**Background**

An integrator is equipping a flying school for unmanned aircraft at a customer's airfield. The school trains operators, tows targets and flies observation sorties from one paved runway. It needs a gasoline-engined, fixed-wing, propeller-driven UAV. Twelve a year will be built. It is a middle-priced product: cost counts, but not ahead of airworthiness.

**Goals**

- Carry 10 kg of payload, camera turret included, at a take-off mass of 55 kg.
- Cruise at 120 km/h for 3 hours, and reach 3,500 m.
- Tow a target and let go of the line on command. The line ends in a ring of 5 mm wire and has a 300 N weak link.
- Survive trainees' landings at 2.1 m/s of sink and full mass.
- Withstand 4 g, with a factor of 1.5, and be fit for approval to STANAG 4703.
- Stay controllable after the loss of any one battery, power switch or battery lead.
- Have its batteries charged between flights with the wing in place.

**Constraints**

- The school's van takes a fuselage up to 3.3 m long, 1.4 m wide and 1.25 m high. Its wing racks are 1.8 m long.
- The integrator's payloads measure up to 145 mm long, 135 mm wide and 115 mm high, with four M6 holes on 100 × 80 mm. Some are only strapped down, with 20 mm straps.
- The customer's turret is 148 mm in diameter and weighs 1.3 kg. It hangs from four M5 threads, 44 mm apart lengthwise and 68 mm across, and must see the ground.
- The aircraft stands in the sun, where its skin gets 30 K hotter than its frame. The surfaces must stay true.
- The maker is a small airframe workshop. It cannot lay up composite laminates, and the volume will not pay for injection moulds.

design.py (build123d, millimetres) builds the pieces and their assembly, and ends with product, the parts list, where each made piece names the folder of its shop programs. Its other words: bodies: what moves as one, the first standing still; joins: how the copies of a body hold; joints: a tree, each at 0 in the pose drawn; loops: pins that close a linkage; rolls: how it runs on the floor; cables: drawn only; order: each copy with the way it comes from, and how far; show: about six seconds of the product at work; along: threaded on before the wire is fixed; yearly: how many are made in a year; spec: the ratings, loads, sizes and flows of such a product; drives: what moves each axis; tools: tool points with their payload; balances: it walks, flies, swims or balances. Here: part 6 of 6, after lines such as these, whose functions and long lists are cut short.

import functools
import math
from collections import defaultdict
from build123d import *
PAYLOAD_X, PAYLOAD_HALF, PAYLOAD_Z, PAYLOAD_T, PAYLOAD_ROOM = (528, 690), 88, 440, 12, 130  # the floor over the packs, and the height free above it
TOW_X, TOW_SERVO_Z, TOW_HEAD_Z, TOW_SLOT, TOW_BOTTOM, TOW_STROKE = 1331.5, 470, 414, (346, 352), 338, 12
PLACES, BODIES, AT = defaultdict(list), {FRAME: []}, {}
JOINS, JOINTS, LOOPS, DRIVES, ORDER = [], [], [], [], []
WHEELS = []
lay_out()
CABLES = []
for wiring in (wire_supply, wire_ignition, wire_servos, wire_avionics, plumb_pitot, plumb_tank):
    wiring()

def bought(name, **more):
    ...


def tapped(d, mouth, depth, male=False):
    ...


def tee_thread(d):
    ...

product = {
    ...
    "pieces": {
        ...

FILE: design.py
        "Whip antenna": bought("900 MHz whip antenna", finish="black plastic", grams=25),
        "Video antenna": bought("5.8 GHz blade antenna for a 12 mm hole", finish="black plastic", grams=20, threads=[tapped(12, Pos(), 10, True)]),
        "Servo socket": bought("keyed panel socket M12, L-coded, five poles of 16 A", finish="brass", grams=14, threads=[tapped(12, Pos(), 9, True)]),
        "Camera socket": bought("keyed panel socket M12, A-coded, four poles", finish="brass", grams=10, threads=[tapped(12, Pos(), 9, True)]),
        "Antenna socket": bought("TNC bulkhead socket", finish="brass", grams=10, threads=[tapped(12, Pos(), 9, True)]),
        "Pitot coupling": bought("bulkhead hose coupling 4 mm", finish="brass", grams=8, threads=[tapped(12, Pos(), 9, True)]),

        "Static coupling": bought("bulkhead hose coupling 4 mm, keyed for static", finish="brass", grams=8, threads=[tapped(12, Pos(), 9, True)]),
        "Pitot": bought("pitot-static probe on a mast", finish="#7d8291 paint", grams=60),
        "Panel switch": bought("sealed latching panel switch 12 mm, 24 V 3 A", finish="black plastic", grams=9, threads=[tapped(12, Pos(), 12, True)]),
        "Fuel filler": bought("fuel filler valve for a 12 mm hole", finish="aluminium", grams=8, threads=[tapped(12, Pos(), 12, True)]),
        "Vent fitting": bought("bulkhead fuel vent for a 12 mm hole", finish="aluminium", grams=5, threads=[tapped(12, Pos(), 9, True)]),
        "Panel nut": bought("panel nut M12 x 0.75", finish="zinc steel", grams=1.3, threads=[tapped(12, Pos(0, 0, 3), 3)]),
        "Grommet": bought("rubber grommet 14 x 7", finish="black rubber", grams=2, material="rubber"),
        "Firewall grommet": bought("FKM grommet 14 x 7 for a 12 mm wall", finish="black rubber", grams=3, material="rubber FKM"),
        "Tee nut M3": bought("pronged tee nut DIN 1624 M3", finish="zinc steel", grams=1.2, threads=[tee_thread(3)]),
        "Tee nut M5": bought("pronged tee nut DIN 1624 M5", finish="zinc steel", grams=2.8, threads=[tee_thread(5)]),
        "Tee nut M6": bought("pronged tee nut DIN 1624 M6", finish="zinc steel", grams=4.5, threads=[tee_thread(6)]),
        "Washer M3": bought("ISO7089 M3"),
        "Washer M5": bought("ISO7089 M5"),
        "Washer M6": bought("ISO7089 M6"),
        "Axle washer": bought("thick washer DIN 7349 M6, 6.4 x 17 x 3", finish="zinc steel", grams=4.6),
        "Wedge-lock washer": bought("wedge-lock washer pair DIN 25201 M8, 8.7 x 16.6 x 2.5", finish="blackened steel", grams=2.8),
        "Insert M3": bought("INSERT M3x6"),
        "Insert M5": bought("INSERT M5x10"),
        "Lock nut M3": bought("ISO10511 M3"),
        "Lock nut M4": bought("ISO10511 M4"),
        "Set screw M3x8": bought("ISO4026 M3x8"),
        "Thin nut M12": bought("ISO4035 M12"),
        "Lock nut M10": bought("ISO7040 M10"),
        "Nut M3": bought("ISO4032 M3"),
        "Button screw M3x10": bought("ISO7380 M3x10"),
        "Screw M6x30": bought("ISO4762 M6x30"),
        "Screw M5x25": bought("ISO4762 M5x25"),
        "Button screw M3x16": bought("ISO7380 M3x16"),
        "Button screw M5x25": bought("ISO7380 M5x25"),
        "Screw M3x14": bought("ISO4762 M3x14"),
        "Screw M3x12": bought("ISO4762 M3x12"),
        "Button screw M3x25": bought("ISO7380 M3x25"),
        "Button screw M3x20": bought("ISO7380 M3x20"),
        "Tapping screw 2.9x13": bought("TAPPING 2.9x13"),
        "Tapping screw 2.9x9.5": bought("TAPPING 2.9x9.5"),
        "Screw M6x20": bought("ISO4762 M6x20"),
        "Button screw M6x12": bought("ISO7380 M6x12"),
        "Screw M6x35": bought("ISO4762 M6x35"),
        "Screw M6x55": bought("ISO4762 M6x55"),
        "Button screw M4x16": bought("ISO7380 M4x16"),
        "Screw M4x30": bought("ISO4762 M4x30"),
        "Screw M5x55": bought("ISO4762 M5x55"),
        "Screw M5x16": bought("ISO4762 M5x16"),
        "Button screw M3x8": bought("ISO7380 M3x8"),
        "Screw M5x45": bought("ISO4762 M5x45"),
        "Screw M5x80": bought("ISO4762 M5x80"),
        "Screw M3x16": bought("ISO4762 M3x16"),
        "Button screw M3x30": bought("ISO7380 M3x30"),
        "Button screw M3x12": bought("ISO7380 M3x12"),
        "Screw M8x110": bought("ISO4762 M8x110", finish="blackened steel"),
        "Screw M8x120": bought("ISO4762 M8x120", finish="blackened steel"),
        "Screw M8x60": bought("ISO4762 M8x60", finish="blackened steel"),
    },
    "bodies": BODIES,
    "joins": JOINS,
    "joints": JOINTS,
    "loops": LOOPS,
    "drives": DRIVES,
    "rolls": {"along": [-1, 0, 0], "wheels": WHEELS},
    "balances": True,
    # The turret counts toward the 10 kg of payload; the payload floor is rated for all of it. The centre of gravity belongs 220 to 290 behind the
    # wing's root nose. Flown with the turret alone, as drawn, the floor carries three ballast plates: 266 with a full tank, 279 with no fuel.
    # They come off for a payload of 2 kg or more on the floor; with all 10 kg it lies at 227 dry, and at 221 with the 4.0 kg of fuel that 55 kg then allow.
    "tools": [{"on": "Payload floor-1", "at": [sum(PAYLOAD_X) / 2, 0, PAYLOAD_Z + PAYLOAD_T + PAYLOAD_ROOM / 2], "payload_kg": 10}],
    "cables": CABLES,
    "order": ORDER,
    "show": [
        {"move": {"choke": 37, "throttle": -30, "propeller": 360, "left aileron": 20, "right aileron": -20, "rudder": 28, "steering": -28, "turret pan": 90, "turret tilt": 45}, "seconds": 1.2},
        {"move": {"choke": -37, "propeller": 1080, "left aileron": -20, "right aileron": 20, "rudder": -28, "steering": 28, "left elevator": 20, "right elevator": 20, "turret pan": 180}, "seconds": 1.4, "steady": True},
        {"move": {"throttle": 37, "propeller": 2160, "left aileron": 0, "right aileron": 0, "rudder": 0, "steering": 0, "left flap": 35, "right flap": 35, "left elevator": 0, "right elevator": 0, "turret tilt": -30}, "seconds": 1.2, "steady": True},
        {"move": {"propeller": 4320, "roll": 900, "left elevator": -20, "right elevator": -20, "left flap": 10, "right flap": 10, "tow release": TOW_STROKE, "turret pan": 60, "turret tilt": 20}, "seconds": 2.2, "steady": True}],
    "spec": {"size": [2930, 3200, 1130], "grams": 40000},
}
